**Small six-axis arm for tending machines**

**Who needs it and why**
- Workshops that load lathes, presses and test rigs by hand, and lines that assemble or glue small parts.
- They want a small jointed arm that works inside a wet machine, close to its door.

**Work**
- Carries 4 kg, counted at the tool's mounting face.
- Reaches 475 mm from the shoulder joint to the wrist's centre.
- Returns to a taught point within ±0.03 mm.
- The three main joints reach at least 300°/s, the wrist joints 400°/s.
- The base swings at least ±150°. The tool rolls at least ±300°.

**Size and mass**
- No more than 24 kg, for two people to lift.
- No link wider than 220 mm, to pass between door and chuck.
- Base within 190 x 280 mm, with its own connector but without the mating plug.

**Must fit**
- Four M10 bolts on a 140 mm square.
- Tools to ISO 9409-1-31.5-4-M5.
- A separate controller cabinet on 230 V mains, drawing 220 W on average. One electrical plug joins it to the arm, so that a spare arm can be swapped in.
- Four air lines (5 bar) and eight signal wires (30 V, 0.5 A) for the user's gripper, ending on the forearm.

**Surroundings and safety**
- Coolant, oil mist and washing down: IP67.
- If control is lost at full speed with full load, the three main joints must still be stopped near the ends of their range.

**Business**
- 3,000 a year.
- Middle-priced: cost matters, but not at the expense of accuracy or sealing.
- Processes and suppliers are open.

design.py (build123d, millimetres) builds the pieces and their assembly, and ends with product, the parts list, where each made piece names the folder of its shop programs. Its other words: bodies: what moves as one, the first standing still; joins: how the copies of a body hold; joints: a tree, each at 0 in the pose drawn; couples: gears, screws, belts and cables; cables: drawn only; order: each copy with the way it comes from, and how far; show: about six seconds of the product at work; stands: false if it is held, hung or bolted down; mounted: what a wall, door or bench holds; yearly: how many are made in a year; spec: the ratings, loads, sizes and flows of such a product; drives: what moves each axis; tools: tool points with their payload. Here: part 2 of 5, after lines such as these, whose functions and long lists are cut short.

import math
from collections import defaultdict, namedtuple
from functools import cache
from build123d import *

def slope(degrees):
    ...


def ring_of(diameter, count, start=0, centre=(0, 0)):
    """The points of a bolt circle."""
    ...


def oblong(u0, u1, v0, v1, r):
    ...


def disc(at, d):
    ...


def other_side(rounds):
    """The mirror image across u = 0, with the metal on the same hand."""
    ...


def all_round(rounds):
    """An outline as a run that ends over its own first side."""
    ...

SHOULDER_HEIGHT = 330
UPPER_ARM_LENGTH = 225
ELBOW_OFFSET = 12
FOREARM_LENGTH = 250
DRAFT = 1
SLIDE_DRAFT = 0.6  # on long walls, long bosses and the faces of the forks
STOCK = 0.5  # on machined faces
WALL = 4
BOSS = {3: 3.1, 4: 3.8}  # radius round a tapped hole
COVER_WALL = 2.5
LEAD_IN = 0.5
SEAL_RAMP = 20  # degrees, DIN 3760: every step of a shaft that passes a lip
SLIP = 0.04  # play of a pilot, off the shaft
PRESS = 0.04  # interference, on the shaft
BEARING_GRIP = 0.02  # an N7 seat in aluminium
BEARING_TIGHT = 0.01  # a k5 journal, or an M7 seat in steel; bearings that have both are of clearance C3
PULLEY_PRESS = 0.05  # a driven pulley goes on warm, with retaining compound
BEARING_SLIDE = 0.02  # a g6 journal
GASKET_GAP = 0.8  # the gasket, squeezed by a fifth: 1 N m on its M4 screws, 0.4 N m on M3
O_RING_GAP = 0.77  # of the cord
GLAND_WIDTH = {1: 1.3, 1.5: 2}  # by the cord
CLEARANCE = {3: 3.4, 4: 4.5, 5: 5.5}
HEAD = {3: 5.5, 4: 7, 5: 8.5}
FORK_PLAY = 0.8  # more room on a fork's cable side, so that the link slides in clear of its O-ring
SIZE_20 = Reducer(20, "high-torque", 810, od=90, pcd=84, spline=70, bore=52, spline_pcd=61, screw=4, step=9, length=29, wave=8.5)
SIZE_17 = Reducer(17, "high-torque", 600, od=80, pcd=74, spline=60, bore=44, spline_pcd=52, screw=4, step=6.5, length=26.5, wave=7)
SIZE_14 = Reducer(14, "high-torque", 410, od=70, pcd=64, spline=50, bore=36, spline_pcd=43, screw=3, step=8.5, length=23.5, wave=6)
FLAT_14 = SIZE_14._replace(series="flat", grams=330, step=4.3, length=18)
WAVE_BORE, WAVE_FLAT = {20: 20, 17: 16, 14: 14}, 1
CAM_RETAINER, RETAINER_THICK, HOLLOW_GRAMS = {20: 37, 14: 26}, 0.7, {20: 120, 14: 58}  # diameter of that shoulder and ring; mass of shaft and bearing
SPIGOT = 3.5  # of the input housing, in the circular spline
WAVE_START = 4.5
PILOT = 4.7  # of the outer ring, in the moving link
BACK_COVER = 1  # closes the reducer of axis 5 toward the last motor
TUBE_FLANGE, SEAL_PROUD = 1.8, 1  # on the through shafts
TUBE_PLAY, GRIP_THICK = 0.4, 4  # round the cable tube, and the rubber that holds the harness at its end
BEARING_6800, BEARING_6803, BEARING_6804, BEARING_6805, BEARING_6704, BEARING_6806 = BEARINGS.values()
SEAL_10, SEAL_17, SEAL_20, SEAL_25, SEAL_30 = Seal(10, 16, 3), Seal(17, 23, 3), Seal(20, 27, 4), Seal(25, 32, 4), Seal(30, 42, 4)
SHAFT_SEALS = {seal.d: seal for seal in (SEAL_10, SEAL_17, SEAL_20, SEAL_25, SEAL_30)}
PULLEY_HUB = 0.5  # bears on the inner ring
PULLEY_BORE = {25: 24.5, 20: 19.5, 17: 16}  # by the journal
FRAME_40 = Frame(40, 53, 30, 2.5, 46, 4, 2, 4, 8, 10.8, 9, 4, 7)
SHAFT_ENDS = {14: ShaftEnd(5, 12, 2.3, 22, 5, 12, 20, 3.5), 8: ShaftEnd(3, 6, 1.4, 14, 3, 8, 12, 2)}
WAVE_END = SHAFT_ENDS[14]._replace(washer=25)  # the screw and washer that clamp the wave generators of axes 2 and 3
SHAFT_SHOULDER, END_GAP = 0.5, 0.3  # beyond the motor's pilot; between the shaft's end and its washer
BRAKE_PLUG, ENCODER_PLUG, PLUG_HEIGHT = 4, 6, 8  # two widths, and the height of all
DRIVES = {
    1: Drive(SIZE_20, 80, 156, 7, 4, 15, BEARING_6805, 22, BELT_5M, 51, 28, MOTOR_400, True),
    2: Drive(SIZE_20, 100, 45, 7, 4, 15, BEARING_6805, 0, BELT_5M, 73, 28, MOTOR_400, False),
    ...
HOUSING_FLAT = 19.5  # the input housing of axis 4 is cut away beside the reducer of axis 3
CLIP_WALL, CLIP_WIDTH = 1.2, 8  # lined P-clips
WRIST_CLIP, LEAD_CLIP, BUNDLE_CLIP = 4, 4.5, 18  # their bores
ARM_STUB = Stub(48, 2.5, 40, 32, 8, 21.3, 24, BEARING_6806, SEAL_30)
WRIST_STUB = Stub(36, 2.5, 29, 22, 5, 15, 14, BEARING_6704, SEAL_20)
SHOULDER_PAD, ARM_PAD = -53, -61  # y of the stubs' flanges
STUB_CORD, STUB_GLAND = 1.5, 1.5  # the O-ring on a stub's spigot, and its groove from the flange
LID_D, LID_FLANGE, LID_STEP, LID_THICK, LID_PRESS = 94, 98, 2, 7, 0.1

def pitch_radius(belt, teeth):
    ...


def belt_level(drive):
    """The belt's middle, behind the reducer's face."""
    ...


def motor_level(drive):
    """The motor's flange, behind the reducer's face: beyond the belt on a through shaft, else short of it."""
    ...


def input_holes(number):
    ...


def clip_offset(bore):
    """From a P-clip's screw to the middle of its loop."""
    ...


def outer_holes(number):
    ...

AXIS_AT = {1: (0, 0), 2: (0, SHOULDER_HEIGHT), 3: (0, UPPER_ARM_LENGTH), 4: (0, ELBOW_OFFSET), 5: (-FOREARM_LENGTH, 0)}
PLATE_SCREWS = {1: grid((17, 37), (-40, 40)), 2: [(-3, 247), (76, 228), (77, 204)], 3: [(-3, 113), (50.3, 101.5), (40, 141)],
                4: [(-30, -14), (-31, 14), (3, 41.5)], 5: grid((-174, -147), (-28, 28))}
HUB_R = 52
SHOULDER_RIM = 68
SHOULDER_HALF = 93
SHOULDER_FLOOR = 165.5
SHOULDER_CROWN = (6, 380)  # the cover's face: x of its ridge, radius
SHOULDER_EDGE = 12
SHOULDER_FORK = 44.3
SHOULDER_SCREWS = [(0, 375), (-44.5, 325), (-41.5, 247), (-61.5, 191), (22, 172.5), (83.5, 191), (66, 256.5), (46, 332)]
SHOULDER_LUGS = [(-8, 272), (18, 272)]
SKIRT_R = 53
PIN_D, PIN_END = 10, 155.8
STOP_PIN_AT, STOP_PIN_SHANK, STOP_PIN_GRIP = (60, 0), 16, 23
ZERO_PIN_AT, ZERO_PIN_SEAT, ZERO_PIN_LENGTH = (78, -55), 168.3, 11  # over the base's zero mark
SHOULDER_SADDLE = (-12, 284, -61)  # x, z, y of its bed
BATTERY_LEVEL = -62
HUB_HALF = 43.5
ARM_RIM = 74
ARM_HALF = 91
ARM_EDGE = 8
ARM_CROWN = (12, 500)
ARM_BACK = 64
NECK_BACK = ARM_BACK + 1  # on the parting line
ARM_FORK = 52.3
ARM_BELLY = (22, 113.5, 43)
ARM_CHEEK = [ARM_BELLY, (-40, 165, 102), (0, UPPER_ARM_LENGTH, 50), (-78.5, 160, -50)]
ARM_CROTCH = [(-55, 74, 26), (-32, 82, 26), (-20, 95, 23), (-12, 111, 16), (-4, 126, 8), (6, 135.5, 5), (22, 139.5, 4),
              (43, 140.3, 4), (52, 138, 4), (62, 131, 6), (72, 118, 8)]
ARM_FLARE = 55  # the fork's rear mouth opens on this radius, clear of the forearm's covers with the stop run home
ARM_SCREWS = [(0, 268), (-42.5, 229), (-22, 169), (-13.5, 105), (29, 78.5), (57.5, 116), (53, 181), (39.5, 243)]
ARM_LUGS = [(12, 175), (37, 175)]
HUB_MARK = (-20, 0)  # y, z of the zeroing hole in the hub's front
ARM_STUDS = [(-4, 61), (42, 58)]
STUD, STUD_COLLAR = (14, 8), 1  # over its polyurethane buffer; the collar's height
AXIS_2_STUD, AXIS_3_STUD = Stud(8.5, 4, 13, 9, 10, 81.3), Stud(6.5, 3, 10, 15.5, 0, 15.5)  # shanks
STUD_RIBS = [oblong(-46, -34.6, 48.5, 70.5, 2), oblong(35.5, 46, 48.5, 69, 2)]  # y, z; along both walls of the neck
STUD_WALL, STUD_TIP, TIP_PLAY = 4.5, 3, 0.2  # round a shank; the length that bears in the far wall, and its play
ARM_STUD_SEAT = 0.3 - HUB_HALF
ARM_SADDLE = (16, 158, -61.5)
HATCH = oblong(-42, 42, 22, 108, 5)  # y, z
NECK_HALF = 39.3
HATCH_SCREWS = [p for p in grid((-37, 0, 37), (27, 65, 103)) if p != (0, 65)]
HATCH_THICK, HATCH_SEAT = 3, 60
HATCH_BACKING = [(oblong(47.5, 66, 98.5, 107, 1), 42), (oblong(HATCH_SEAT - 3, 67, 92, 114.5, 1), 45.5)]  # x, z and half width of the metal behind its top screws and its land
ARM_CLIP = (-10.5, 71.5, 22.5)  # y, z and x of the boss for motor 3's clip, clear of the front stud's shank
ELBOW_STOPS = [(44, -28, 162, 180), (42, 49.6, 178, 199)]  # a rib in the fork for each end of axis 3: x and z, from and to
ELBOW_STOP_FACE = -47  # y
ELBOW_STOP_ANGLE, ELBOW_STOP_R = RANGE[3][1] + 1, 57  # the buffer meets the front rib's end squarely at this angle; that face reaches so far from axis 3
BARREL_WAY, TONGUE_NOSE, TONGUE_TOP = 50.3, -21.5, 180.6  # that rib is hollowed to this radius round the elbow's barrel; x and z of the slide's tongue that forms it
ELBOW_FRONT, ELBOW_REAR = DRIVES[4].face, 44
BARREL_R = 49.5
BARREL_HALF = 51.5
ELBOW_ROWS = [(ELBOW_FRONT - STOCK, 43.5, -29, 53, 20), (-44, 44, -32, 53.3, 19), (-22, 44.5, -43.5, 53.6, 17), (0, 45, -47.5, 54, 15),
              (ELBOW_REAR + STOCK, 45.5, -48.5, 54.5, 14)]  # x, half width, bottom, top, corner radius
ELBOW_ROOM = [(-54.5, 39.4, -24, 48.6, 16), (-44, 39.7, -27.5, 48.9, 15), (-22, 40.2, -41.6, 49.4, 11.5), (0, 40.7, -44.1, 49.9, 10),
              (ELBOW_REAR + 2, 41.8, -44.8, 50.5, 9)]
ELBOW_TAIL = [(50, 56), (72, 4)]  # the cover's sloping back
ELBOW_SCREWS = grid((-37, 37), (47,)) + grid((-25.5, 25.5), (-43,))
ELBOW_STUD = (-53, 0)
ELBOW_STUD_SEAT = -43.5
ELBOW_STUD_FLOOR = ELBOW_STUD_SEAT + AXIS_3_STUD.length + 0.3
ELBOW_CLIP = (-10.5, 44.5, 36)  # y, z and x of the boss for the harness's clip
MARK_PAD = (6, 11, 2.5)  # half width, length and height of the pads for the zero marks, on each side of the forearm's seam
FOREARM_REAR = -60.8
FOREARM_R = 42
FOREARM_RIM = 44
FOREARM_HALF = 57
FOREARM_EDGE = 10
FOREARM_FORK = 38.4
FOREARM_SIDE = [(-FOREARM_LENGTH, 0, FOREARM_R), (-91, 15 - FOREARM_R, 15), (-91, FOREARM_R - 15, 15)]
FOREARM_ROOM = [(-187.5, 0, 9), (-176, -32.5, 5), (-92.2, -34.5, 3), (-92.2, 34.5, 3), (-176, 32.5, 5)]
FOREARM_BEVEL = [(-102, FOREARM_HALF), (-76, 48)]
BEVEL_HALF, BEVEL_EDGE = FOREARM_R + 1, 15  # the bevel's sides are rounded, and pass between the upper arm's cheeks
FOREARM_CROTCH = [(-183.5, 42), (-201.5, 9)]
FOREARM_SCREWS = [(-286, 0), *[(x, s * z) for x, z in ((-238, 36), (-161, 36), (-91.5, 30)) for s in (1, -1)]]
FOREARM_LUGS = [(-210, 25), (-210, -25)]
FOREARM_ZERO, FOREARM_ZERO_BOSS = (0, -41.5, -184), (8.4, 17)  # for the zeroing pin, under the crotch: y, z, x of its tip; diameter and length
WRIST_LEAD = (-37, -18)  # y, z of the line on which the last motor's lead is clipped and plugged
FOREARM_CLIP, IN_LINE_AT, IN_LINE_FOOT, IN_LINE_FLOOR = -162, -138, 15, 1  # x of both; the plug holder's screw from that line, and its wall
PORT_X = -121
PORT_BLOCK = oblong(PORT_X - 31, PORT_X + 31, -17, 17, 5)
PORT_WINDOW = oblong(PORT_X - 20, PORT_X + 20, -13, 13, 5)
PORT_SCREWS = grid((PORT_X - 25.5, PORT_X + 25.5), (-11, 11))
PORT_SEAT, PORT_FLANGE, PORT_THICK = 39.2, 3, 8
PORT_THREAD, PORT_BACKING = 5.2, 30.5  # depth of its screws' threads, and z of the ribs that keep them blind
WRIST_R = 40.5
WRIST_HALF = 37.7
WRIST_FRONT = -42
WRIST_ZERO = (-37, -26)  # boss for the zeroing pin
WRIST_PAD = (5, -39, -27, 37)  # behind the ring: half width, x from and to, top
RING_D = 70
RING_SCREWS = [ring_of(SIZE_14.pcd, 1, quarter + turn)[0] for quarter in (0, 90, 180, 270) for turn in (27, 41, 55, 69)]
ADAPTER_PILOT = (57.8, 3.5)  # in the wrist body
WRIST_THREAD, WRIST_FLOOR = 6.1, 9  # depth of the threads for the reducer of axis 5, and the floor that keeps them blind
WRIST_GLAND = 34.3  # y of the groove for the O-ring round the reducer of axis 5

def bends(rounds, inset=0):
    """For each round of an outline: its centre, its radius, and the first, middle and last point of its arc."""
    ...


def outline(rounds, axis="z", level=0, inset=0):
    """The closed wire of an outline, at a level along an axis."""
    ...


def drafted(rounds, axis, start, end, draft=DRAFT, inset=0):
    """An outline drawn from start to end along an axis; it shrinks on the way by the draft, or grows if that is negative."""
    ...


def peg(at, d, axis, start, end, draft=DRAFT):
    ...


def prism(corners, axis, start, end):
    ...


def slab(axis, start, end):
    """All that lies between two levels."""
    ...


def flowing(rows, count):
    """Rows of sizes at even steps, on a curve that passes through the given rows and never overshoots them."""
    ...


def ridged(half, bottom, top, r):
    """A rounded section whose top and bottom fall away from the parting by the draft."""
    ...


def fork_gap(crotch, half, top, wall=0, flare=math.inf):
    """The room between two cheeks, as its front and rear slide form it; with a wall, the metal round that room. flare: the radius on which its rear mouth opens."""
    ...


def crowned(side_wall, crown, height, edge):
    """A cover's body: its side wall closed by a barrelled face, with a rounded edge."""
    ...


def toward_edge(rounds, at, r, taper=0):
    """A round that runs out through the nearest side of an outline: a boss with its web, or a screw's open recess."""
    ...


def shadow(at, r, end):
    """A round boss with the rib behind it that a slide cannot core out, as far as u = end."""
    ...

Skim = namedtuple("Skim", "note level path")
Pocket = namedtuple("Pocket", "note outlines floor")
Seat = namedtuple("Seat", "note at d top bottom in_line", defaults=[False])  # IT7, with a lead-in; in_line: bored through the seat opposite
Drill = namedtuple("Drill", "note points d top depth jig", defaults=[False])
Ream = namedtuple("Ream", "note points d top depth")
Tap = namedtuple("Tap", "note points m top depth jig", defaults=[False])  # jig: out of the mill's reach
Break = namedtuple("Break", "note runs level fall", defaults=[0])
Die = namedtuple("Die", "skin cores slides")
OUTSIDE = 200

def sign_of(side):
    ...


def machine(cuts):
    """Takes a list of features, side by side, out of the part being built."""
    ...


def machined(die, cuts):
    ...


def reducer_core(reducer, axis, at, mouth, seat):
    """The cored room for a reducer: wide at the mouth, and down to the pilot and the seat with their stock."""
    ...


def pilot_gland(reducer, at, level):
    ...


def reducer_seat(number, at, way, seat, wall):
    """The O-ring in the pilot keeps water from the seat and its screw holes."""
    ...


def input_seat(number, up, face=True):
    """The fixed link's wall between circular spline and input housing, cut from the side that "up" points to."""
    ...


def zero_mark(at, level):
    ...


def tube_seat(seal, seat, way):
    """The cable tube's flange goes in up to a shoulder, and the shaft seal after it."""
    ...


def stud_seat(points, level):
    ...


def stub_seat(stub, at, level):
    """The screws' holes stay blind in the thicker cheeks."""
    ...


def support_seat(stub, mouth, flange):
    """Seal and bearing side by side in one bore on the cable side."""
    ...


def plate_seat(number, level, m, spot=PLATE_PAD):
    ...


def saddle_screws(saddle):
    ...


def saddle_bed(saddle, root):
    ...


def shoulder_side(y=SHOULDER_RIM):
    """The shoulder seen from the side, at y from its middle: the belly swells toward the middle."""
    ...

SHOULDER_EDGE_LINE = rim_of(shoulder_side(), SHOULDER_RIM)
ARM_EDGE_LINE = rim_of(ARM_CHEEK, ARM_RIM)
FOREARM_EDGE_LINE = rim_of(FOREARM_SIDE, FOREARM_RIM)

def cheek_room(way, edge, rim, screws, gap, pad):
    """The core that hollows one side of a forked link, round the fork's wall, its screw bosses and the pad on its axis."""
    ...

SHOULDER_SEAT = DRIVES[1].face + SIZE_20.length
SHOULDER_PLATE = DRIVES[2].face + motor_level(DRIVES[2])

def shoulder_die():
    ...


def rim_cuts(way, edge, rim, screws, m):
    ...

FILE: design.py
SHOULDER_CUTS = {
    "+y": [*rim_cuts(1, SHOULDER_EDGE_LINE, SHOULDER_RIM, SHOULDER_SCREWS, 4), *input_seat(2, 1),
           *plate_seat(2, SHOULDER_PLATE, 4, 15.5), Pocket("rib under the plate's edge", [disc(PLATE_SCREWS[2][0], 20)], SHOULDER_PLATE)],
    "-y": [*rim_cuts(-1, SHOULDER_EDGE_LINE, SHOULDER_RIM, SHOULDER_SCREWS, 4),
           Pocket("stub flange seat", [disc(AXIS_AT[2], ARM_STUB.flange + 3)], SHOULDER_PAD), *stub_seat(ARM_STUB, AXIS_AT[2], SHOULDER_PAD),
           Pocket("battery bracket pads", [disc(p, 14) for p in PLATE_SCREWS[2]], BATTERY_LEVEL),
           Tap("battery bracket screws", PLATE_SCREWS[2], 4, BATTERY_LEVEL, 8),
           Tap("saddle screws", saddle_screws(SHOULDER_SADDLE), 3, SHOULDER_SADDLE[2], 7)],
    "-z": [Skim("skirt", DRIVES[1].face + STOCK, disc((0, 0), 2 * SKIRT_R)), *reducer_seat(1, (0, 0), -1, SHOULDER_SEAT, 6.5),
           *tube_seat(SEAL_25, SHOULDER_SEAT, 1),
           Pocket("spot face for the stop pin", [disc(STOP_PIN_AT, STOP_PIN_SHANK + 3)], SHOULDER_FLOOR),
           Seat("stop pin socket", STOP_PIN_AT, STOP_PIN_SHANK, SHOULDER_FLOOR, SHOULDER_FLOOR + STOP_PIN_GRIP),
           Pocket("zero pin seat", [disc(ZERO_PIN_AT, PIN_D + 0.1)], ZERO_PIN_SEAT), Tap("zero pin screw", [ZERO_PIN_AT], 4, ZERO_PIN_SEAT, 6.5)],
    "-x": [zero_mark((-SHOULDER_FORK - FORK_PLAY - 3, SHOULDER_HEIGHT), 0.5 - HUB_R)],
}


def make_shoulder():
    return machined(shoulder_die(), SHOULDER_CUTS)


# ================================================================ upper arm
def arm_side():
    """Hub, neck and cheek in one outline; the neck's front leaves the cheek's straight edge on a long radius."""
    arcs = list(bends(ARM_CHEEK))
    (x0, z0), (x1, z1), sweep = arcs[3][2][2], arcs[0][2][0], 150
    run = math.dist((x0, z0), (x1, z1))
    x, z = x0 + 0.8 * (x1 - x0), z0 + 0.8 * (z1 - z0)
    leaving = (x + sweep * (z1 - z0) / run, z - sweep * (x1 - x0) / run, -sweep)
    return [(0, 0, HUB_R + 0.3), (NECK_BACK - 22, 21, 22), *ARM_CHEEK, leaving, (-33, 57, -12.5)]


def arm_skin():
    x, z, r = ARM_BELLY
    with BuildPart() as blend:  # the cheek flares into the neck
        with BuildSketch(Plane.XY):
            with BuildLine():
                Polyline((r + 6, HUB_HALF), (r + 6, HUB_HALF - 1), (r - 5, HUB_HALF - 1), (r - 5, HUB_HALF + 9), (r - 1.4, HUB_HALF + 9))
                RadiusArc((r - 1.4, HUB_HALF + 9), (r + 6, HUB_HALF), -14)
            make_face()
        revolve(axis=Axis.Y)
    flare = (Pos(x, 0, z) * blend.part) & drafted(arm_side(), "y", 0, ARM_RIM, inset=0.3) & slab("z", 0, z)
    cheek = drafted(ARM_CHEEK, "y", HUB_HALF, ARM_RIM + STOCK, inset=HUB_HALF * slope(DRAFT))
    half = drafted(arm_side(), "y", 0, HUB_HALF).fuse(cheek, flare)
    with BuildPart() as skin:
        add([half, half.mirror(Plane.XZ)])
    return skin.part


ARM_SEAT = DRIVES[2].face - SIZE_20.length


def arm_neck():
    """The slide that hollows the neck through the hatch, and opens the cable's way into the hub."""
    with BuildPart() as neck:
        add(drafted(HATCH, "x", ARM_BACK + 4, HATCH_SEAT + STOCK, 3 * DRAFT, -0.1))
        add(drafted(oblong(-NECK_HALF, NECK_HALF, 24.9, 105.1, 2.1), "x", ARM_BACK, -8, SLIDE_DRAFT, 0.1))
        add(drafted(oblong(-NECK_HALF, NECK_HALF, 30.2, 91.8, 2), "x", ARM_BACK, -17.2, SLIDE_DRAFT))
        add(drafted(oblong(-NECK_HALF, NECK_HALF, -12, 20, 2), "x", ARM_BACK + 4, 40, DRAFT))  # a pocket under the hatch
        add(drafted([(0, 0, HUB_R - 2.4), (-60, 0, HUB_R - 1.7)], "y", -50, 50, 0), mode=Mode.SUBTRACT)
        add(drafted(oblong(-25, 6, 30, 66, 5), "x", ARM_BACK, -14))
        add([drafted([(*p, BOSS[3]), (p[0] * 1.2, p[1] + (5 if p[1] > 60 else -5), BOSS[3])], "x", HATCH_SEAT + STOCK, -20, -SLIDE_DRAFT) for p in HATCH_SCREWS], mode=Mode.SUBTRACT)
        add([drafted(rounds, "x", ARM_STUDS[1][0] + AXIS_2_STUD.shank / 2 + STUD_WALL, -20, -SLIDE_DRAFT) for rounds in STUD_RIBS], mode=Mode.SUBTRACT)
        add(peg(ARM_CLIP[:2], 2 * BOSS[3], "x", ARM_CLIP[2], -20, -DRAFT), mode=Mode.SUBTRACT)
        add(drafted(oblong(-NECK_HALF, NECK_HALF, 0, 60, 2), "x", ARM_BACK + 3.5, ARM_BACK + 2, 0))
    return neck.part


def elbow_stops():
    """The two ribs that the elbow's buffer meets."""
    front, rear = (drafted(oblong(-60, ELBOW_STOP_FACE, low, high, 1.5), "x", start, end, SLIDE_DRAFT) for start, end, low, high in ELBOW_STOPS)
    at_stop = Pos(0, 0, UPPER_ARM_LENGTH) * Rot(0, -ELBOW_STOP_ANGLE, 0)
    beyond_buffer = slab("z", -OUTSIDE, ELBOW_STUD[1] - STUD[0] / 2) & slab("x", -ELBOW_STOP_R, OUTSIDE)
    return front & (at_stop * beyond_buffer), rear


def barrel_way():
    """The rear slide's tongue reaches under the rear rib to the back of the front one, and is stiffened beside the ribs."""
    cheek, low = -ARM_FORK - FORK_PLAY, ELBOW_STOPS[0][2]
    section = [(cheek + 1, low, 1), (-30, low, 1), (-30, 200, 1), (ELBOW_STOP_FACE + 2.5, 200, 1), (ELBOW_STOP_FACE + 0.5, TONGUE_TOP + 1, -1), (cheek + 1, TONGUE_TOP - 1, 1)]
    return drafted(section, "x", TONGUE_NOSE, ARM_BACK, -SLIDE_DRAFT) & drafted(shadow((0, UPPER_ARM_LENGTH), BARREL_WAY, ARM_BACK + 1), "y", -60, 0, 0)


@cache
def arm_die():
    drive, cores = DRIVES[3], []
    gap = fork_gap(ARM_CROTCH, ARM_FORK, 300, WALL, ARM_FLARE)
    for side, pad, bore in (("+y", SIZE_17.spline + 2, SIZE_17.bore), ("-y", ARM_STUB.flange + 1, ARM_STUB.spigot)):
        way = sign_of(side)
        with BuildPart() as room:
            add(cheek_room(way, ARM_EDGE_LINE, ARM_RIM, ARM_SCREWS, gap, (AXIS_AT[3], pad, drive.face + drive.wall if way > 0 else -ARM_PAD)))
            add([drafted(rounds, "y", way * half, -way, -SLIDE_DRAFT) for rounds, half in HATCH_BACKING], mode=Mode.SUBTRACT)
            if way > 0:
                top = drive.face + motor_level(drive) + STOCK
                add([drafted(toward_edge(ARM_CHEEK, p, BOSS[3]) if p[1] < 130 else disc(p, 7.5), "y", top, -1 if p[1] < 130 else 53, -SLIDE_DRAFT)
                     for p in PLATE_SCREWS[3]], mode=Mode.SUBTRACT)
            else:
                add(saddle_bed(ARM_SADDLE, -54), mode=Mode.SUBTRACT)
            add(peg(AXIS_AT[3], bore - 0.7, "y", way * 63, way * 51))
        cores.append((side, room.part))
    cores += [("+y", reducer_core(SIZE_20, "y", (0, 0), HUB_HALF, ARM_SEAT)), ("-y", peg((0, 0), LID_D - 0.7, "y", -HUB_HALF - 1, ARM_SEAT - 5.2, SLIDE_DRAFT))]
    cores += [("-y", peg(at, AXIS_2_STUD.shank - 0.6, "y", -HUB_HALF - 1, ARM_STUD_SEAT + AXIS_2_STUD.grip - 2, 2 * DRAFT)) for at in ARM_STUDS]
    front, rear = (half - rib for half, rib in zip(fork_gap(ARM_CROTCH, ARM_FORK, 300, flare=ARM_FLARE), elbow_stops()))
    tongue = barrel_way()
    return Die(arm_skin(), cores, [("-x", front - tongue), ("+x", rear + tongue), ("+x", arm_neck())])


def hatch_rim():
    """The edge of the hatch's seat, in two halves that meet on the parting line."""
    (y, low, r), (_, high, _) = HATCH_POCKET[1:3]
    half = [(0, high + r, 0), (y, high, -r), (y, low, -r), (0, low - r, 0)]
    return [half, other_side(half)]


HATCH_POCKET = [(u, v, r + 0.4) for u, v, r in HATCH]
ARM_CUTS = {
    "+y": [*rim_cuts(1, ARM_EDGE_LINE, ARM_RIM, ARM_SCREWS, 4), *input_seat(3, 1),
           *plate_seat(3, DRIVES[3].face + motor_level(DRIVES[3]), 3), *reducer_seat(2, (0, 0), 1, ARM_SEAT, 6)],
    "-y": [*rim_cuts(-1, ARM_EDGE_LINE, ARM_RIM, ARM_SCREWS, 4),
           Pocket("stub flange seat", [disc(AXIS_AT[3], ARM_STUB.flange + 3)], ARM_PAD), *stub_seat(ARM_STUB, AXIS_AT[3], ARM_PAD),
           Tap("saddle screws", saddle_screws(ARM_SADDLE), 3, ARM_SADDLE[2], 5),
           Pocket("lid shoulder", [disc((0, 0), LID_FLANGE + 0.4)], LID_STEP - HUB_HALF),
           Seat("lid bore", (0, 0), LID_D, LID_STEP - HUB_HALF, LID_THICK + 1 - HUB_HALF),
           stud_seat(ARM_STUDS, ARM_STUD_SEAT), Ream("stud holes", ARM_STUDS, AXIS_2_STUD.shank, ARM_STUD_SEAT, AXIS_2_STUD.grip + 3),
           Ream("blind holes for the studs' tips", ARM_STUDS, AXIS_2_STUD.tip, ARM_STUD_SEAT + AXIS_2_STUD.length - 2 * STUD_TIP, 2 * STUD_TIP + 0.4)],
    "+x": [Pocket("hatch seat", [HATCH_POCKET], HATCH_SEAT), Tap("hatch screws", HATCH_SCREWS, 3, HATCH_SEAT, 5.1),
           Break("edge of the hatch seat", hatch_rim(), NECK_BACK, DRAFT),
           Tap("clip screw", [ARM_CLIP[:2]], 3, ARM_CLIP[2], 7, True)],
    "-x": [Tap("zeroing hole", [HUB_MARK], 3, -HUB_R, 3, True), zero_mark((3.5 - HUB_HALF, 0), 0.4 - HUB_R)],
    "+z": [zero_mark((0, -ARM_FORK - FORK_PLAY - 2.5), UPPER_ARM_LENGTH + ARM_CHEEK[2][2] - 1)],
}


def make_upper_arm():
    return machined(arm_die(), ARM_CUTS)


# ================================================================ elbow
ELBOW_SEAT = DRIVES[3].face - SIZE_17.length
ELBOW_TOP = ELBOW_ROWS[0][3]
ELBOW_EDGE_LINE = oblong(-ELBOW_ROWS[-1][1], ELBOW_ROWS[-1][1], ELBOW_ROWS[-1][2] + 0.4, ELBOW_ROWS[-1][3] - 0.4, ELBOW_ROWS[-1][4])

ELBOW_PLATE = ELBOW_FRONT + motor_level(DRIVES[4]) - FRAME_40.plate


def mark_pad(start, way, top):
    half, length, height = MARK_PAD
    return drafted(ridged(half, top - 3, top + height, 1.5), "x", start, start + way * length, 0)


@cache
def elbow_die():
    def along(rows):
        return Solid.make_loft([outline(ridged(*row[1:]), "x", row[0]) for row in flowing(rows, 15)])

    def wedge(y, way):  # all beyond a face that leans in toward the front by the slide's draft
        return prism([(-70, y), (60, y + way * 130 * slope(SLIDE_DRAFT)), (60, way * 70), (-70, way * 70)], "z", -70, 70)

    def rib(at):  # the section of a screw's boss, which widens toward the wall
        start, end = (Vector(*p[:2]) for p in toward_edge(ELBOW_EDGE_LINE, at, 0))
        way = (end - start).normalized()
        corners = [start + way * out + Vector(-way.Y, way.X) * aside for out, aside in ((-2.1, 1.5), (-2.1, -1.5), (8, -6), (8, 6))]
        return [(p.X, p.Y, 1) for p in corners]

    with BuildPart() as skin:
        add(along(ELBOW_ROWS))
        add([peg((0, 0), 2 * BARREL_R + 1, "y", 0, way * BARREL_HALF) & slab("x", -60, ELBOW_REAR + STOCK) for way in (1, -1)])
        add(mark_pad(ELBOW_FRONT + 1, 1, ELBOW_TOP))
    with BuildPart() as room:
        add(along(ELBOW_ROOM))
        add(drafted(shadow((0, 0), SIZE_17.od / 2 + 5, -70), "y", 0, 60, 0) & wedge(ELBOW_SEAT - 5.9, 1), mode=Mode.SUBTRACT)
        add(drafted(shadow((0, 0), BEARING_6806.od / 2 + WALL, -70), "y", 0, -60, 0) & wedge(-37.7, -1), mode=Mode.SUBTRACT)
        add([drafted(toward_edge(ELBOW_EDGE_LINE, p, BOSS[3]), "x", ELBOW_PLATE + STOCK, ELBOW_FRONT, -DRAFT) for p in PLATE_SCREWS[4]], mode=Mode.SUBTRACT)
        add([drafted(rib(p), "x", ELBOW_REAR + 3, ELBOW_FRONT, -SLIDE_DRAFT) for p in ELBOW_SCREWS], mode=Mode.SUBTRACT)
        add(drafted([(*ELBOW_CLIP[:2], BOSS[3]), (ELBOW_CLIP[0], ELBOW_TOP, BOSS[3])], "x", ELBOW_CLIP[2], ELBOW_FRONT, -SLIDE_DRAFT), mode=Mode.SUBTRACT)
        socket = AXIS_3_STUD.shank / 2 + STUD_WALL
        add(drafted(oblong(-46, ELBOW_STUD_FLOOR + 2, -socket - 3, socket + 3, 6), "x", ELBOW_STUD[0] + socket, ELBOW_FRONT, -DRAFT), mode=Mode.SUBTRACT)  # the stud's boss
        add(drafted(oblong(20, 50, 40, 60, 1), "x", -32, ELBOW_FRONT, 0) & wedge(ELBOW_SEAT - 5.9, 1), mode=Mode.SUBTRACT)
        add(peg(AXIS_AT[4], SIZE_14.bore - 0.7, "x", -52, ELBOW_FRONT - STOCK))
    beside = [(31, -19, 2.6), (34, -8, 5.8), (34, 30, 5.8), (31, 42, 2.6)]  # a pocket in front of the reducer
    with BuildPart() as lightening:
        add(drafted(beside, "x", ELBOW_FRONT - 1, -20, SLIDE_DRAFT))
        add(drafted([(27.4, -22.5, 2.6), (31, -17, 3.5)], "x", ELBOW_FRONT - 1, -30, SLIDE_DRAFT))
        floor = [outline(disc((x, 0), 2 * r), "y", y) for x, r, y in ((2, 45.3, ELBOW_SEAT - 5), (0, 45.3, ELBOW_SEAT + 1), (-4, 45.3, ELBOW_SEAT + PILOT), (-4, 45.3, 50))]
        add(Solid.make_loft(floor, ruled=True), mode=Mode.SUBTRACT)
    with BuildPart() as cable_side:
        add(peg((0, 0), 2 * BARREL_R - 11, "y", -BARREL_HALF - 1, -44, 3 * DRAFT)
            & drafted(oblong(-60, ELBOW_REAR - 3, -60, 60, 1), "y", -BARREL_HALF - 1, -44, 3 * DRAFT))
        add(peg((0, 0), BEARING_6806.od + 9, "y", -BARREL_HALF, -43, -3 * DRAFT), mode=Mode.SUBTRACT)
        add(peg((0, 0), BEARING_6806.od - 0.6, "y", -BARREL_HALF - 1, -40.2))
        add(peg((0, 0), BEARING_6806.od - 4, "y", -41, -36))
    wider = drafted([(x, z, SIZE_17.od / 2 + 1.5) for x, z in ((-4, 0), (-3, -3.5))], "y", BARREL_HALF + 1, ELBOW_SEAT + PILOT)
    cores = [("+y", reducer_core(SIZE_17, "y", (0, 0), BARREL_HALF, ELBOW_SEAT).fuse(wider)), ("-y", cable_side.part),
             ("-y", peg(ELBOW_STUD, AXIS_3_STUD.shank - 0.4, "y", -BARREL_HALF - 1, ELBOW_STUD_FLOOR - STOCK))]
    pins = [peg((ELBOW_STUD_SEAT + 8.5, way * (socket + 2)), 6, "x", ELBOW_FRONT - 1, ELBOW_STUD[0] + 5.5, 2 * DRAFT) for way in (1, -1)]  # core the stud's boss
    return Die(skin.part, cores, [("+x", room.part), ("-x", Compound([max(lightening.part.solids(), key=lambda s: s.volume), *pins]))])


def elbow_rim():
    """The outer edge of the cover's rim, over and under the barrel's ends."""
    keel, low, high, ridge, *_ = ridged(*ELBOW_ROWS[-1][1:])
    half, barrel = ELBOW_ROWS[-1][1], math.sqrt(BARREL_R ** 2 - ELBOW_REAR ** 2) + 1.5
    upper, lower = [(half, barrel, 0), high], [low, (half, -barrel, 0)]
    return [[*upper, ridge, *other_side(upper)], [*other_side(lower), keel, *lower]]


ELBOW_CUTS = {
    "+x": [Skim("cover rim", ELBOW_REAR, ELBOW_EDGE_LINE), Tap("cover screws", ELBOW_SCREWS, 3, ELBOW_REAR, 7), *plate_seat(4, ELBOW_PLATE, 3),
           Break("edge of the cover rim", elbow_rim(), ELBOW_REAR),
           Tap("clip screw", [ELBOW_CLIP[:2]], 3, ELBOW_CLIP[2], 7, True)],
    "-x": [Skim("reducer face", ELBOW_FRONT, oblong(-22, 22, -8, 32, 5)), *input_seat(4, -1, False)[1:],
           Break("edge of the forearm's seam", [all_round(ridged(*ELBOW_ROWS[0][1:]))], ELBOW_FRONT)],
    "+y": reducer_seat(3, (0, 0), 1, ELBOW_SEAT, 6),
    "-y": [*support_seat(ARM_STUB, -BARREL_HALF, ARM_PAD), stud_seat([ELBOW_STUD], ELBOW_STUD_SEAT),
           Seat("stud socket", ELBOW_STUD, AXIS_3_STUD.shank, ELBOW_STUD_SEAT, ELBOW_STUD_FLOOR)],
    "+z": [zero_mark((0, 2.5 - BARREL_HALF), BARREL_R - 0.3), zero_mark((ELBOW_FRONT + 4, 0), ELBOW_TOP + MARK_PAD[2])],
}


def make_elbow():
    return machined(elbow_die(), ELBOW_CUTS)


# ================================================================ forearm
FOREARM_SEAT = ELBOW_FRONT - SIZE_14.length
FOREARM_PLATE = DRIVES[5].face + motor_level(DRIVES[5])
FOREARM_BOSSES = [((FOREARM_CLIP, WRIST_LEAD[1] - clip_offset(WRIST_CLIP)), WRIST_LEAD[0] + WRIST_CLIP / 2 + CLIP_WALL),
                  ((IN_LINE_AT, WRIST_LEAD[1] - IN_LINE_FOOT), WRIST_LEAD[0] + PLUG_HEIGHT / 2 + IN_LINE_FLOOR)]


def forearm_gap():
    (x0, z0), (x1, z1), mouth = *FOREARM_CROTCH, -310
    lip = (x0 + (x0 - x1) * 8 / (z0 - z1), z0 + 8)
    crotch = [(mouth, -lip[1], 0), (lip[0], -lip[1], 0), (x1 + 21, 0, -22), (*lip, 0), (mouth, lip[1], 0)]
    wide, narrow = (FOREARM_FORK + (30 - FOREARM_LENGTH - x) * slope(SLIDE_DRAFT) for x in (mouth - 1, lip[0]))
    return drafted(crotch, "y", -50, 50, 0) & prism([(mouth - 1, -wide - FORK_PLAY), (lip[0], -narrow - FORK_PLAY), (lip[0], narrow), (mouth - 1, wide)], "z", -60, 60)


@cache
def forearm_die():
    _, half, bottom, top, r = ELBOW_ROWS[0]
    collar = ridged(half, bottom - ELBOW_OFFSET, top - ELBOW_OFFSET, r)
    *at, tip = FOREARM_ZERO
    zero_boss = peg(at, FOREARM_ZERO_BOSS[0], "x", tip, tip + FOREARM_ZERO_BOSS[1], -DRAFT)
    with BuildPart() as skin:
        add([drafted(FOREARM_SIDE, "y", 0, way * (FOREARM_RIM + STOCK)) for way in (1, -1)])
        add(drafted(collar, "x", FOREARM_REAR + STOCK, -95, 0))
        add(mark_pad(FOREARM_REAR - 1, -1, top - ELBOW_OFFSET))
        add(zero_boss)
    cores = []
    for side, bore in (("+y", SIZE_14.bore), ("-y", WRIST_STUB.spigot)):
        way = sign_of(side)
        with BuildPart() as room:
            add(drafted(FOREARM_ROOM, "y", way * (FOREARM_RIM + 1), 0, SLIDE_DRAFT))
            add(drafted(oblong(-100, FOREARM_SEAT - 2, -22, 22, 3), "y", way * (FOREARM_RIM + 1), way * 36.5, 2 * DRAFT))
            roots = [(x, z * 1.4) if x < PORT_X else (x + 6, z) for x, z in FOREARM_SCREWS[3:]]
            add([drafted([(*p, BOSS[3]), (*root, BOSS[3])], "y", way * (FOREARM_RIM + 2), -way, -SLIDE_DRAFT) for p, root in zip(FOREARM_SCREWS[3:], roots)], mode=Mode.SUBTRACT)
            add(drafted(oblong(PORT_X - 33, PORT_X + 31, 35.3, 60, 1), "y", way * 21, -way, -DRAFT), mode=Mode.SUBTRACT)
            add([drafted(oblong(x - BOSS[3], x + BOSS[3], PORT_BACKING, 40, 2), "y", y + way * (BOSS[3] + 0.5), -way, -2 * DRAFT) for x, y in PORT_SCREWS if y * way > 0], mode=Mode.SUBTRACT)
            if way > 0:
                add([drafted(toward_edge(FOREARM_SIDE, p, BOSS[3]), "y", FOREARM_PLATE + STOCK, -1, -SLIDE_DRAFT) for p in PLATE_SCREWS[5]], mode=Mode.SUBTRACT)
            else:
                add([drafted(toward_edge(FOREARM_SIDE, at, BOSS[3]), "y", level, 1, -SLIDE_DRAFT) for at, level in FOREARM_BOSSES], mode=Mode.SUBTRACT)
        cores += [(side, room.part), (side, peg(AXIS_AT[5], bore - 0.7, "y", way * (FOREARM_RIM + 1), way * 37))]
    with BuildPart() as rear:
        add(drafted(oblong(-39.3, 39.3, -37.2, 37.2, 17), "x", FOREARM_REAR + 1, FOREARM_SEAT - 1, 1.5 * DRAFT))
        pilot = [peg((0, 0), SIZE_14.od + 8, "x", FOREARM_SEAT + PILOT, FOREARM_SEAT - 2, -1.5 * DRAFT),
                 *(drafted(oblong(-y, y, -z, z, 1), "x", FOREARM_SEAT + PILOT, FOREARM_SEAT - 2, -1.5 * DRAFT) for y, z in ((16, 45), (45, 11)))]
        add(pilot, mode=Mode.SUBTRACT)
        add(peg((0, 0), SIZE_14.od - 0.7, "x", FOREARM_REAR, FOREARM_SEAT + STOCK))
        add(peg((0, 0), SEAL_20.od - 4, "x", FOREARM_SEAT + 1, FOREARM_SEAT - 9))
    window = drafted(PORT_BLOCK, "z", FOREARM_R + 1, PORT_SEAT + STOCK, 3 * DRAFT).fuse(drafted(PORT_WINDOW, "z", FOREARM_R, 32, 2 * DRAFT, -0.5))
    return Die(skin.part, cores, [("-x", forearm_gap() - zero_boss), ("+x", rear.part), ("+z", window)])


def cheek_cuts(level):
    return [Skim("cover rim", level, FOREARM_EDGE_LINE), Skim("cheek", level, oblong(-260, -190, -3, 3, 2)), Tap("cover screws", FOREARM_SCREWS, 3, level, 7)]


FOREARM_CUTS = {
    "+y": [*cheek_cuts(FOREARM_RIM), *input_seat(5, 1), *plate_seat(5, FOREARM_PLATE, 3)],
    "-y": [*cheek_cuts(-FOREARM_RIM), *stub_seat(WRIST_STUB, AXIS_AT[5], -FOREARM_RIM), *(Tap("clip and plug holder", [at], 3, level, 7) for at, level in FOREARM_BOSSES)],
    "+x": [Skim("rear face", FOREARM_REAR, oblong(-22, 22, -20, 20, 5)), *reducer_seat(4, (0, 0), 1, FOREARM_SEAT, 7),
           *tube_seat(SEAL_20, FOREARM_SEAT, -1)],
    "+z": [Pocket("port block seat", [[(u, v, r + 0.4) for u, v, r in PORT_BLOCK]], PORT_SEAT), Tap("port block screws", PORT_SCREWS, 3, PORT_SEAT, PORT_THREAD),
           zero_mark((FOREARM_REAR - 4, 0), ELBOW_TOP - ELBOW_OFFSET + MARK_PAD[2]), zero_mark((-FOREARM_LENGTH, 2.2 - FOREARM_RIM), FOREARM_R - 0.7)],
    "-x": [Tap("zeroing hole", [FOREARM_ZERO[:2]], 4, FOREARM_ZERO[2], 5, True)],
}


def make_forearm():
    return machined(forearm_die(), FOREARM_CUTS)


# ================================================================ wrist body
WRIST_SEAT = DRIVES[5].face - FLAT_14.length - BACK_COVER


@cache
def wrist_die():
    with BuildPart() as skin:
        add([peg((0, 0), 2 * WRIST_R, "y", 0, way * WRIST_HALF) for way in (1, -1)])
        add(peg((0, 0), RING_D, "x", WRIST_FRONT - STOCK, -5, -2 * DRAFT))
        add(drafted([(*WRIST_ZERO, 4), (WRIST_ZERO[0] + 9, WRIST_ZERO[1] + 6, 2)], "y", -33, -10, -DRAFT))
        add(drafted(ridged(WRIST_PAD[0], RING_D / 2 - 3, WRIST_PAD[3], 1.5), "x", *WRIST_PAD[1:3], 0))
    with BuildPart() as motor_room:
        add(drafted(oblong(-29.5, 22.4, -22.4, 22.4, 2), "x", WRIST_FRONT - 1, WRIST_R))
        add(drafted(oblong(-29.4, 22.3, -30, 30, 2), "x", WRIST_FRONT - 1, -24))
        add(peg((0, 0), ADAPTER_PILOT[0] - 0.6, "x", WRIST_FRONT - 1, WRIST_R, SLIDE_DRAFT), mode=Mode.INTERSECT)
        add(drafted([(-60, 0, WRIST_R), (0, 0, WRIST_R - WALL)], "y", -40, 40, 0), mode=Mode.INTERSECT)
    with BuildPart() as drive_side:
        add(peg((0, 0), SIZE_14.od - 0.6, "y", WRIST_HALF + 1, WRIST_SEAT - 2.5))
        add(slab("y", 0, WRIST_SEAT + STOCK) - drafted(oblong(-40, 40, -23.5, 23.5, 2), "y", WRIST_SEAT + 1, 0), mode=Mode.SUBTRACT)
    with BuildPart() as cable_side:
        add(peg((0, 0), 2 * WRIST_R - 9, "y", -WRIST_HALF - 1, -21, 2 * DRAFT))
        add(peg((0, 0), 64.6, "x", -50, 50, 0), mode=Mode.SUBTRACT)
        add(peg((0, 0), BEARING_6704.od + 8, "y", -WRIST_HALF, -22, -3 * DRAFT), mode=Mode.SUBTRACT)
        add([drafted([(-17.5, way * 27.4, 3), (17.5, way * 27.4, 3), (0, way * 30.3, 5.3)][::way], "y", -25, WRIST_SEAT - WRIST_FLOOR, SLIDE_DRAFT) for way in (1, -1)])
        add(peg((0, 0), BEARING_6704.od - 0.6, "y", -WRIST_HALF - 1, -29.5))
        add(peg((0, 0), BEARING_6704.od - 2.4, "y", -30, -24))
    return Die(skin.part, [("+y", drive_side.part), ("-y", cable_side.part)], [("-x", motor_room.part)])


WRIST_CUTS = {
    "-x": [Skim("ring face", WRIST_FRONT, disc((0, 0), 44)), Tap("ring screws", RING_SCREWS, 3, WRIST_FRONT, 6),
           Seat("motor flange pilot", (0, 0), ADAPTER_PILOT[0], WRIST_FRONT, WRIST_FRONT + ADAPTER_PILOT[1] + 0.5)],
    "+y": [Pocket("reducer face", [disc((0, 0), SIZE_14.od - 0.4)], WRIST_SEAT), Seat("reducer pilot", (0, 0), SIZE_14.od, WRIST_HALF, WRIST_SEAT),
           pilot_gland(FLAT_14, (0, 0), WRIST_GLAND),
           Tap("reducer screws", outer_holes(5), 3, WRIST_SEAT, WRIST_THREAD, True)],
    "-y": [*support_seat(WRIST_STUB, -WRIST_HALF, -FOREARM_RIM), Tap("zeroing hole", [WRIST_ZERO], 4, -33, 5)],
    "+z": [zero_mark((0, 2.5 - WRIST_HALF), WRIST_R - 0.6), zero_mark((WRIST_PAD[1] + 3, 0), WRIST_PAD[3])],
}


def make_wrist_body():
    return machined(wrist_die(), WRIST_CUTS)


# ================================================================ covers
def shoulder_cover_body(wall):
    levels = (SHOULDER_RIM + GASKET_GAP - STOCK - bool(wall), SHOULDER_HALF + 1)
    side_wall = Solid.make_loft([outline(shoulder_side(y), "y", y, y * slope(DRAFT) + k / 2 + wall) for k, y in enumerate(levels)], ruled=True)
    return crowned(side_wall, SHOULDER_CROWN, SHOULDER_HALF - wall, SHOULDER_EDGE - wall)


def arm_cover_body(wall):
    side_wall = drafted(ARM_EDGE_LINE, "y", ARM_RIM + GASKET_GAP - STOCK - bool(wall), ARM_HALF + 1, 2 * DRAFT, wall)
    return crowned(side_wall, ARM_CROWN, ARM_HALF - wall, ARM_EDGE - wall)


def forearm_cover_body(wall):
    body = drafted(FOREARM_EDGE_LINE, "y", FOREARM_RIM + GASKET_GAP - STOCK - bool(wall), FOREARM_HALF - wall, 2 * DRAFT, wall)
    body = body.fillet(FOREARM_EDGE - wall, body.faces().sort_by(Axis.Y)[-1].edges())
    (x0, y0), (x1, y1) = FOREARM_BEVEL
    section = outline(oblong(-100, 2 * y1 - y0, -BEVEL_HALF, BEVEL_HALF, BEVEL_EDGE), "x", 2 * x1 - x0, wall)
    return body & Solid.extrude(Face(section), Vector(x0 - x1, y0 - y1, 0) * 10)


def elbow_cover_body(wall):
    (x0, z0), (x1, z1) = ELBOW_TAIL
    start = ELBOW_REAR + GASKET_GAP - STOCK - bool(wall)
    back = [(0, -80, 0), (x1 - wall, -80, 0), (x1 - 30, z1 - 5, 30 - wall), (x0 - 2 - 1.07 * wall, z0 + 10, 0), (0, z0 + 10, 0)]
    body = (drafted(ELBOW_EDGE_LINE, "x", start, x1 + 1, 2 * DRAFT, wall) & drafted(back, "y", -60, 60, 0)).solid()
    faces = [f for f in body.faces() if f.normal_at().X > 0.5]
    return body.fillet(6 - wall, [e for f in faces for e in f.edges() if sum(e in g.edges() for g in faces) == 1])


# seat: from the rim to the screw heads; lugs: threads for the user's cable clamps
Cover = namedtuple("Cover", "body axis edge rim screws m seat lugs lug_top")
SHOULDER_COVER = Cover(shoulder_cover_body, "y", SHOULDER_EDGE_LINE, SHOULDER_RIM + GASKET_GAP, SHOULDER_SCREWS, 4, 11, SHOULDER_LUGS, SHOULDER_HALF + 2.5)
ARM_COVER = Cover(arm_cover_body, "y", ARM_EDGE_LINE, ARM_RIM + GASKET_GAP, ARM_SCREWS, 4, 8.5, ARM_LUGS, ARM_HALF + 2.5)
FOREARM_COVER = Cover(forearm_cover_body, "y", FOREARM_EDGE_LINE, FOREARM_RIM + GASKET_GAP, FOREARM_SCREWS, 3, 2.5, FOREARM_LUGS, FOREARM_HALF + 1)
ELBOW_COVER = Cover(elbow_cover_body, "x", ELBOW_EDGE_LINE, ELBOW_REAR + GASKET_GAP, ELBOW_SCREWS, 3, 4, [], 0)


def cover_die(cover, hand=1):
    """hand = -1 gives the near side's mirror image."""
    axis, head = cover.axis, HEAD[cover.m] / 2 + 0.6
    near = [outline(cover.edge).distance_to(Vertex(*p, 0)) < head + 4.5 for p in cover.screws]

    def recesses(r):
        return [toward_edge(cover.edge, p, r) if runs_out else disc(p, 2 * r) for p, runs_out in zip(cover.screws, near)]

    with BuildPart() as skin:
        add(cover.body(0))
        for p in cover.lugs:
            add(peg(p, 2 * cover.m + 2, axis, cover.lug_top, cover.lug_top - cover.m - 0.5, -5))
        add([drafted(rounds, axis, cover.rim + cover.seat, cover.rim + 32, -1.5 * DRAFT) for rounds in recesses(head)], mode=Mode.SUBTRACT)
    with BuildPart() as room:
        add(cover.body(COVER_WALL))
        add([drafted(rounds, axis, cover.rim - 2, cover.rim + 32, -1.5 * DRAFT) for rounds in recesses(head + 1.8)], mode=Mode.SUBTRACT)
        for p in cover.lugs:
            add(peg(p, 2 * cover.m, axis, cover.lug_top - 2 * cover.m - 2.5, cover.lug_top, -3 * DRAFT), mode=Mode.SUBTRACT)
        add([peg(p, CLEARANCE[cover.m] - 0.4, axis, cover.rim - 1, cover.rim + cover.seat) for p in cover.screws])
    if hand < 0:
        return Die(mirror(skin.part, Plane.XZ), [("+y", mirror(room.part, Plane.XZ))], [])
    return Die(skin.part, [("-" + axis, room.part)], [])


def cover_cuts(cover, hand=1):
    inside, outside = [way + cover.axis for way in "-+"][::hand]
    cuts = {inside: [Skim("rim", hand * cover.rim, cover.edge), Drill("screw holes", cover.screws, CLEARANCE[cover.m], hand * cover.rim, cover.seat + 0.5)]}
    if cover.lugs:
        cuts[outside] = [Tap("clamp threads", cover.lugs, cover.m, hand * cover.lug_top, 1.25 * cover.m + 0.5, True)]
    return cuts


def make_far_shoulder_cover():
    return machined(cover_die(SHOULDER_COVER), cover_cuts(SHOULDER_COVER))


def make_near_shoulder_cover():
    return machined(cover_die(SHOULDER_COVER, -1), cover_cuts(SHOULDER_COVER, -1))


def make_far_arm_cover():
    return machined(cover_die(ARM_COVER), cover_cuts(ARM_COVER))


def make_near_arm_cover():
    return machined(cover_die(ARM_COVER, -1), cover_cuts(ARM_COVER, -1))


def make_forearm_cover():
    return machined(cover_die(FOREARM_COVER), cover_cuts(FOREARM_COVER))


def make_elbow_cover():
    return machined(cover_die(ELBOW_COVER), cover_cuts(ELBOW_COVER))


def chamfered(corners):
    """A closed profile of (radius, z); a corner with a third number is broken by that much."""
    profile = []
    for k, (r, z, *size) in enumerate(corners):
        if not size:
            profile.append((r, z))
        for other in (corners[k - 1], corners[(k + 1) % len(corners)]) if size else ():
            share = size[0] / math.dist((r, z), other[:2])
            profile.append((r + share * (other[0] - r), z + share * (other[1] - z)))
    return profile


Gland = namedtuple("Gland", "bottom start end")  # an O-ring's groove round a spigot


def gland(bore, cord, start):
    return Gland(bore - 2 * O_RING_GAP * cord, start, start + GLAND_WIDTH[cord])


def turned(profile, cuts=None, groove=None):
    with BuildPart() as piece:
        with BuildSketch(Plane.XZ):
            Polygon(*profile, align=None)
            if groove:
                with Locations((groove.bottom / 2, groove.start)):
                    Rectangle(5, groove.end - groove.start, align=Align.MIN, mode=Mode.SUBTRACT)
        revolve(axis=Axis.Z)
        machine(cuts or {})
    return piece.part


def one_bearing(drive):
    """The short housing of axis 5 has the front bearing only; the shaft's other end runs in the reducer's back cover."""
    return drive is DRIVES[5]


def housing_profile(drive):
    """A spigot through the link's wall into the circular spline, a bearing seat at each end, and the grease seal's bore between them."""
    reducer, width, seal = drive.reducer, drive.bearing.width, SHAFT_SEALS[drive.bearing.d].od / 2
    seat, spigot, flange, back = (drive.bearing.od - BEARING_TIGHT) / 2, (reducer.bore - SLIP) / 2, reducer.spline / 2, -drive.wall - drive.flange
    outside = min(seat + 3.5, (reducer.spline_pcd - HEAD[reducer.screw]) / 2 - 0.35)
    rear = [(seal, -drive.boss, 0.3)] if one_bearing(drive) else [(seal, width - drive.boss), (seat, width - drive.boss), (seat, -drive.boss, 0.3),
                                                                  (outside, -drive.boss, 0.3), (outside, back)]
    return chamfered([*rear, (flange, back, 0.3), (flange, -drive.wall, 0.3), (spigot, -drive.wall), (spigot, SPIGOT, LEAD_IN),
                      (seat, SPIGOT, 0.3), (seat, SPIGOT - width), (seal, SPIGOT - width, 0.3)])


def housing_gland(drive):
    """Its O-ring lies in the circular spline's bore, and keeps the grease from the screw holes."""
    return gland(drive.reducer.bore, 1, 1.1)


def housing_cuts(number):
    drive = DRIVES[number]
    return {"-z": [Drill("reducer screws", input_holes(number), CLEARANCE[drive.reducer.screw], -drive.wall - drive.flange, drive.flange + 0.3)]}


def make_input_housing(number):
    with BuildPart() as housing:
        add(turned(housing_profile(DRIVES[number]), housing_cuts(number), housing_gland(DRIVES[number])))
        if number == 4:
            add(slab("x", -HOUSING_FLAT, -OUTSIDE), mode=Mode.SUBTRACT)
    return housing.part


def collar(drive):
    """What bears on a bearing's inner ring: the shaft's collar on one side, and the pulley's hub on the other."""
    return drive.bearing.d + (2 if drive.bearing.d < 25 else 3)


def shaft_end(drive):
    return -belt_level(drive) - drive.belt.face / 2


# On axis 5 a wave washer lies between a shim on the wave generator and the inner ring of the bearing in the back cover. It holds
# the wave generator against the shaft's collar, and the collar against the front bearing, with 35 N; the gear's peak thrust is 23 N.
WAVE_WASHER, WASHER_ROOM, WASHER_SET = (10.2, 12.8, 0.25), 0.6, 0.15  # its sizes, its fitted height, and how far it is drawn into the ring
WAVE_SHIM = (10, 16, 0.5)  # DIN 988
TAIL_START = WAVE_START + FLAT_14.wave + WAVE_SHIM[2] + WASHER_ROOM  # the bearing in the back cover


def ramp(step):
    """The length of a lead-in that lifts a seal's lip by this step."""
    return round(step / slope(SEAL_RAMP), 1)


def shaft_profile(drive):
    """The pulley's seat and a k5 journal for bearings and seal, each behind a ramp, and a collar; then the wave generator's seat, and a seal's track or a tail."""
    size, journal, bore = drive.reducer.size, (drive.bearing.d + BEARING_TIGHT) / 2, drive.bore / 2
    pulley, shoulder, start = (PULLEY_BORE[drive.bearing.d] + PULLEY_PRESS) / 2, WAVE_START + drive.reducer.wave, shaft_end(drive)
    rear = [(pulley - LEAD_IN, start), (pulley, start + ramp(LEAD_IN)), (pulley, -drive.boss), (journal, ramp(journal - pulley) - drive.boss),
            (journal, SPIGOT), (collar(drive) / 2, SPIGOT)]
    if drive.through:
        retainer, track, end = CAM_RETAINER[size] / 2, (drive.bearing.d - BEARING_SLIDE) / 2, drive.reducer.length + 2.6
        low, high = WAVE_START - RETAINER_THICK, shoulder + RETAINER_THICK
        return chamfered([(bore, start, 0.3), *rear, (collar(drive) / 2, low), (retainer, low), (retainer, high), (track, high),
                          (track, end - ramp(LEAD_IN)), (track - LEAD_IN, end), (bore, end, 0.3)])
    seat, tail, end = WAVE_BORE[size] / 2 + 0.01, (BEARING_6800.d - BEARING_SLIDE) / 2, TAIL_START + BEARING_6800.width
    level = wave_seat_end(drive)
    front = [(tail, level), (tail, end, LEAD_IN), (0, end)] if one_bearing(drive) else [(0, level)]
    return chamfered([(0, start), *rear, (collar(drive) / 2, WAVE_START), (seat, WAVE_START), (seat, level, 0.3), *front])

def wave_seat_end(drive):
    """The seat ends short of the wave generator's face, so that washer or shim bears on that face."""
    return WAVE_START + drive.reducer.wave - END_GAP


def shaft_cuts(drive):
    return {} if one_bearing(drive) else {"+z": [Tap("end screw", [(0, 0)], WAVE_END.screw, wave_seat_end(drive), 2 * WAVE_END.screw)]}


def wave_flat(drive):
    return WAVE_BORE[drive.reducer.size] / 2 - WAVE_FLAT


def make_input_shaft(number):
    drive = DRIVES[number]
    with BuildPart() as shaft:
        add(turned(shaft_profile(drive), shaft_cuts(drive)))
        with BuildSketch(Plane.XY.offset(WAVE_START)):
            with Locations((wave_flat(drive) + 5, 0)):
                Rectangle(10, 30)
        extrude(amount=drive.reducer.wave, mode=Mode.SUBTRACT)
    return shaft.part


def back_cover_profile():
    """Lies between the reducer of axis 5 and the wrist body; its boss reaches into the flexspline with the input shaft's second bearing."""
    seat, back, floor = (BEARING_6800.od - BEARING_TIGHT) / 2, FLAT_14.length, TAIL_START + BEARING_6800.width
    rim = (FLAT_14.od - SLIP) / 2
    return chamfered([(0, floor + 1), (seat - 1.5, floor + 1), (seat - 1.5, floor), (seat, floor), (seat, TAIL_START, 0.3), (seat + 3, TAIL_START, 0.3),
                      (seat + 3, back), (rim, back), (rim, back + BACK_COVER, 0.3), (0, back + BACK_COVER)])


BACK_COVER_CUTS = {"+z": [Drill("screw holes", outer_holes(5), CLEARANCE[3], FLAT_14.length + BACK_COVER, BACK_COVER + 0.3)]}


def make_back_cover():
    return turned(back_cover_profile(), BACK_COVER_CUTS)


# Teeth from z = 0 up and one flange below them: the two pulleys of a belt guide it from opposite sides. A tooth and the keyway lie on +x.
# seat: the hub's face; floor: of the recess for the end washer, at the other end
Pulley = namedtuple("Pulley", "belt teeth bore hub seat floor", defaults=[None])


def driven_pulley(drive):
    return Pulley(drive.belt, drive.belt.driven, PULLEY_BORE[drive.bearing.d], collar(drive), -drive.belt.flange - PULLEY_HUB)


def motor_pulley(drive):
    frame, way = drive.motor.frame, 1 if drive.through else -1
    seat, floor = (drive.belt.face / 2 + way * (level - frame.belt) for level in (frame.proud + SHAFT_SHOULDER, frame.reach + END_GAP))
    return Pulley(drive.belt, drive.pinion, frame.shaft, SHAFT_ENDS[frame.shaft].hub, seat, floor)


def tip_radius(pulley):
    return pitch_radius(pulley.belt, pulley.teeth) - pulley.belt.land


def groove_centre(pulley):
    return tip_radius(pulley) - pulley.belt.depth + pulley.belt.groove


def tip_round(pulley):
    """The round between a groove and a tooth's tip: its centre, along and across the groove, and its radius."""
    r = pulley.belt.groove / 5
    return math.sqrt((tip_radius(pulley) - r) ** 2 - (pulley.belt.groove + r) ** 2), pulley.belt.groove + r, r


def pulley_profile(pulley):
    belt, bore, hub, tip = pulley.belt, pulley.bore / 2, pulley.hub / 2, tip_radius(pulley)
    rim = tip + belt.land + belt.back + 0.5

    def end(level):
        """From the bore outward: a hub, a recess or a plain face."""
        if (pulley.seat < 0) == (level < 0):
            return [(bore, pulley.seat, 0.3), (hub, pulley.seat, 0.2), (hub, level)]
        if pulley.floor is None:
            return [(bore, level, 0.3)]
        recess = SHAFT_ENDS[pulley.bore].washer / 2 + 0.25
        return [(bore, pulley.floor, 0.3), (recess, pulley.floor), (recess, level, 0.2)]
    return chamfered([*end(-belt.flange), (rim, -belt.flange, 0.2), (rim, 0, 0.2), (tip, 0), (tip, belt.face, 0.2), *end(belt.face)[::-1]])


def keyway(pulley):
    """Its width, and its floor from the axis."""
    end = SHAFT_ENDS[pulley.bore]
    return end.key, pulley.bore / 2 + end.rise


def make_pulley(pulley):
    belt = pulley.belt
    with BuildSketch() as toothed:
        Circle(tip_radius(pulley))
        with PolarLocations(groove_centre(pulley) + 2, pulley.teeth, 180 / pulley.teeth):
            SlotCenterToCenter(4, 2 * belt.groove, mode=Mode.SUBTRACT)
        fillet([v for v in toothed.vertices() if math.hypot(v.X, v.Y) > tip_radius(pulley) - 0.01 and abs(v.Y) > 0.01], tip_round(pulley)[2])
    with BuildPart() as wheel:
        add(turned(pulley_profile(pulley)))
        with BuildSketch():
            Circle(tip_radius(pulley) + 1)
            add(toothed.sketch, mode=Mode.SUBTRACT)
        extrude(amount=belt.face, mode=Mode.SUBTRACT)
        if pulley.floor is not None:
            width, floor = keyway(pulley)
            Box(floor, width, OUTSIDE, align=(Align.MIN, Align.CENTER, Align.CENTER), mode=Mode.SUBTRACT)
    return wheel.part


def make_driven_pulley(number):
    return make_pulley(driven_pulley(DRIVES[number]))


def make_motor_pulley(number):
    return make_pulley(motor_pulley(DRIVES[number]))


TUBE_BORE, GRIP_D = {1: 19.5, 4: 14.5}, {1: 25, 4: 20}


def tube_top(number):
    """The back of the tube's flange, from the reducer's face."""
    return DRIVES[number].reducer.length + SHAFT_SEALS[DRIVES[number].bearing.d].width - SEAL_PROUD + TUBE_FLANGE


def tube_profile(number):
    """The liner that keeps the harness off the spinning shaft. Its flange lies against a shoulder, and the cup behind that holds the grip."""
    drive, seal = DRIVES[number], SHAFT_SEALS[DRIVES[number].bearing.d]
    end = -motor_level(drive) - 0.5 if number == 4 else shaft_end(drive) - 1  # in the elbow it goes on through the motor's plate
    outside, top = drive.bore / 2 - TUBE_PLAY, tube_top(number)
    inside, flange, cup = TUBE_BORE[number] / 2, (seal.od + 2 * PRESS) / 2, GRIP_D[number] / 2
    return chamfered([(inside, end, 0.3), (outside, end, 0.2), (outside, top - TUBE_FLANGE), (flange, top - TUBE_FLANGE), (flange, top, 0.3), (cup + 1.1, top),
                      (cup + 1.1, top + GRIP_THICK, 0.3), (cup, top + GRIP_THICK, 0.4), (cup, top), (inside, top, LEAD_IN)])


def make_cable_tube(number):
    return turned(tube_profile(number))


def stub_profile(stub):
    """The flange lies below z = 0; then come the spigot in the cheek and the journal, on which the support bearing is free to slide."""
    spigot, journal, bore = (stub.spigot - SLIP) / 2, (stub.bearing.d - BEARING_SLIDE) / 2, stub.bore / 2
    return chamfered([(bore, -stub.thick, 1.5), (stub.flange / 2, -stub.thick, 0.3), (stub.flange / 2, 0, 0.3), (spigot, 0), (spigot, stub.wall, LEAD_IN),
                      (journal, stub.wall), (journal, stub.length, 0.7), (bore, stub.length, 1)])


def stub_cuts(stub):
    return {"-z": [Drill("screw holes", ring_of(stub.pcd, 4, 45), CLEARANCE[3], -stub.thick, stub.thick + 0.3)]}


def stub_gland(stub):
    return gland(stub.spigot, STUB_CORD, STUB_GLAND)


def make_arm_stub():
    return turned(stub_profile(ARM_STUB), stub_cuts(ARM_STUB), stub_gland(ARM_STUB))


def make_wrist_stub():
    return turned(stub_profile(WRIST_STUB), stub_cuts(WRIST_STUB), stub_gland(WRIST_STUB))


LID_BORE = SHOULDER_PAD + ARM_STUB.length + HUB_HALF


def lid_profile():
    """Closes the upper arm's hub on the cable side and holds its seal and support bearing."""
    seat, fit = (BEARING_6806.od - BEARING_GRIP) / 2, (LID_D + LID_PRESS) / 2
    return chamfered([(seat, 0, LEAD_IN), (LID_FLANGE / 2, 0, 0.3), (LID_FLANGE / 2, LID_STEP), (fit, LID_STEP), (fit, LID_THICK, LEAD_IN),
                      (seat + 4, LID_THICK), (seat + 4, LID_BORE + 1.5, LEAD_IN), (seat - 2, LID_BORE + 1.5, 0.3), (seat - 2, LID_BORE), (seat, LID_BORE)])


def make_hub_lid():
    return turned(lid_profile())
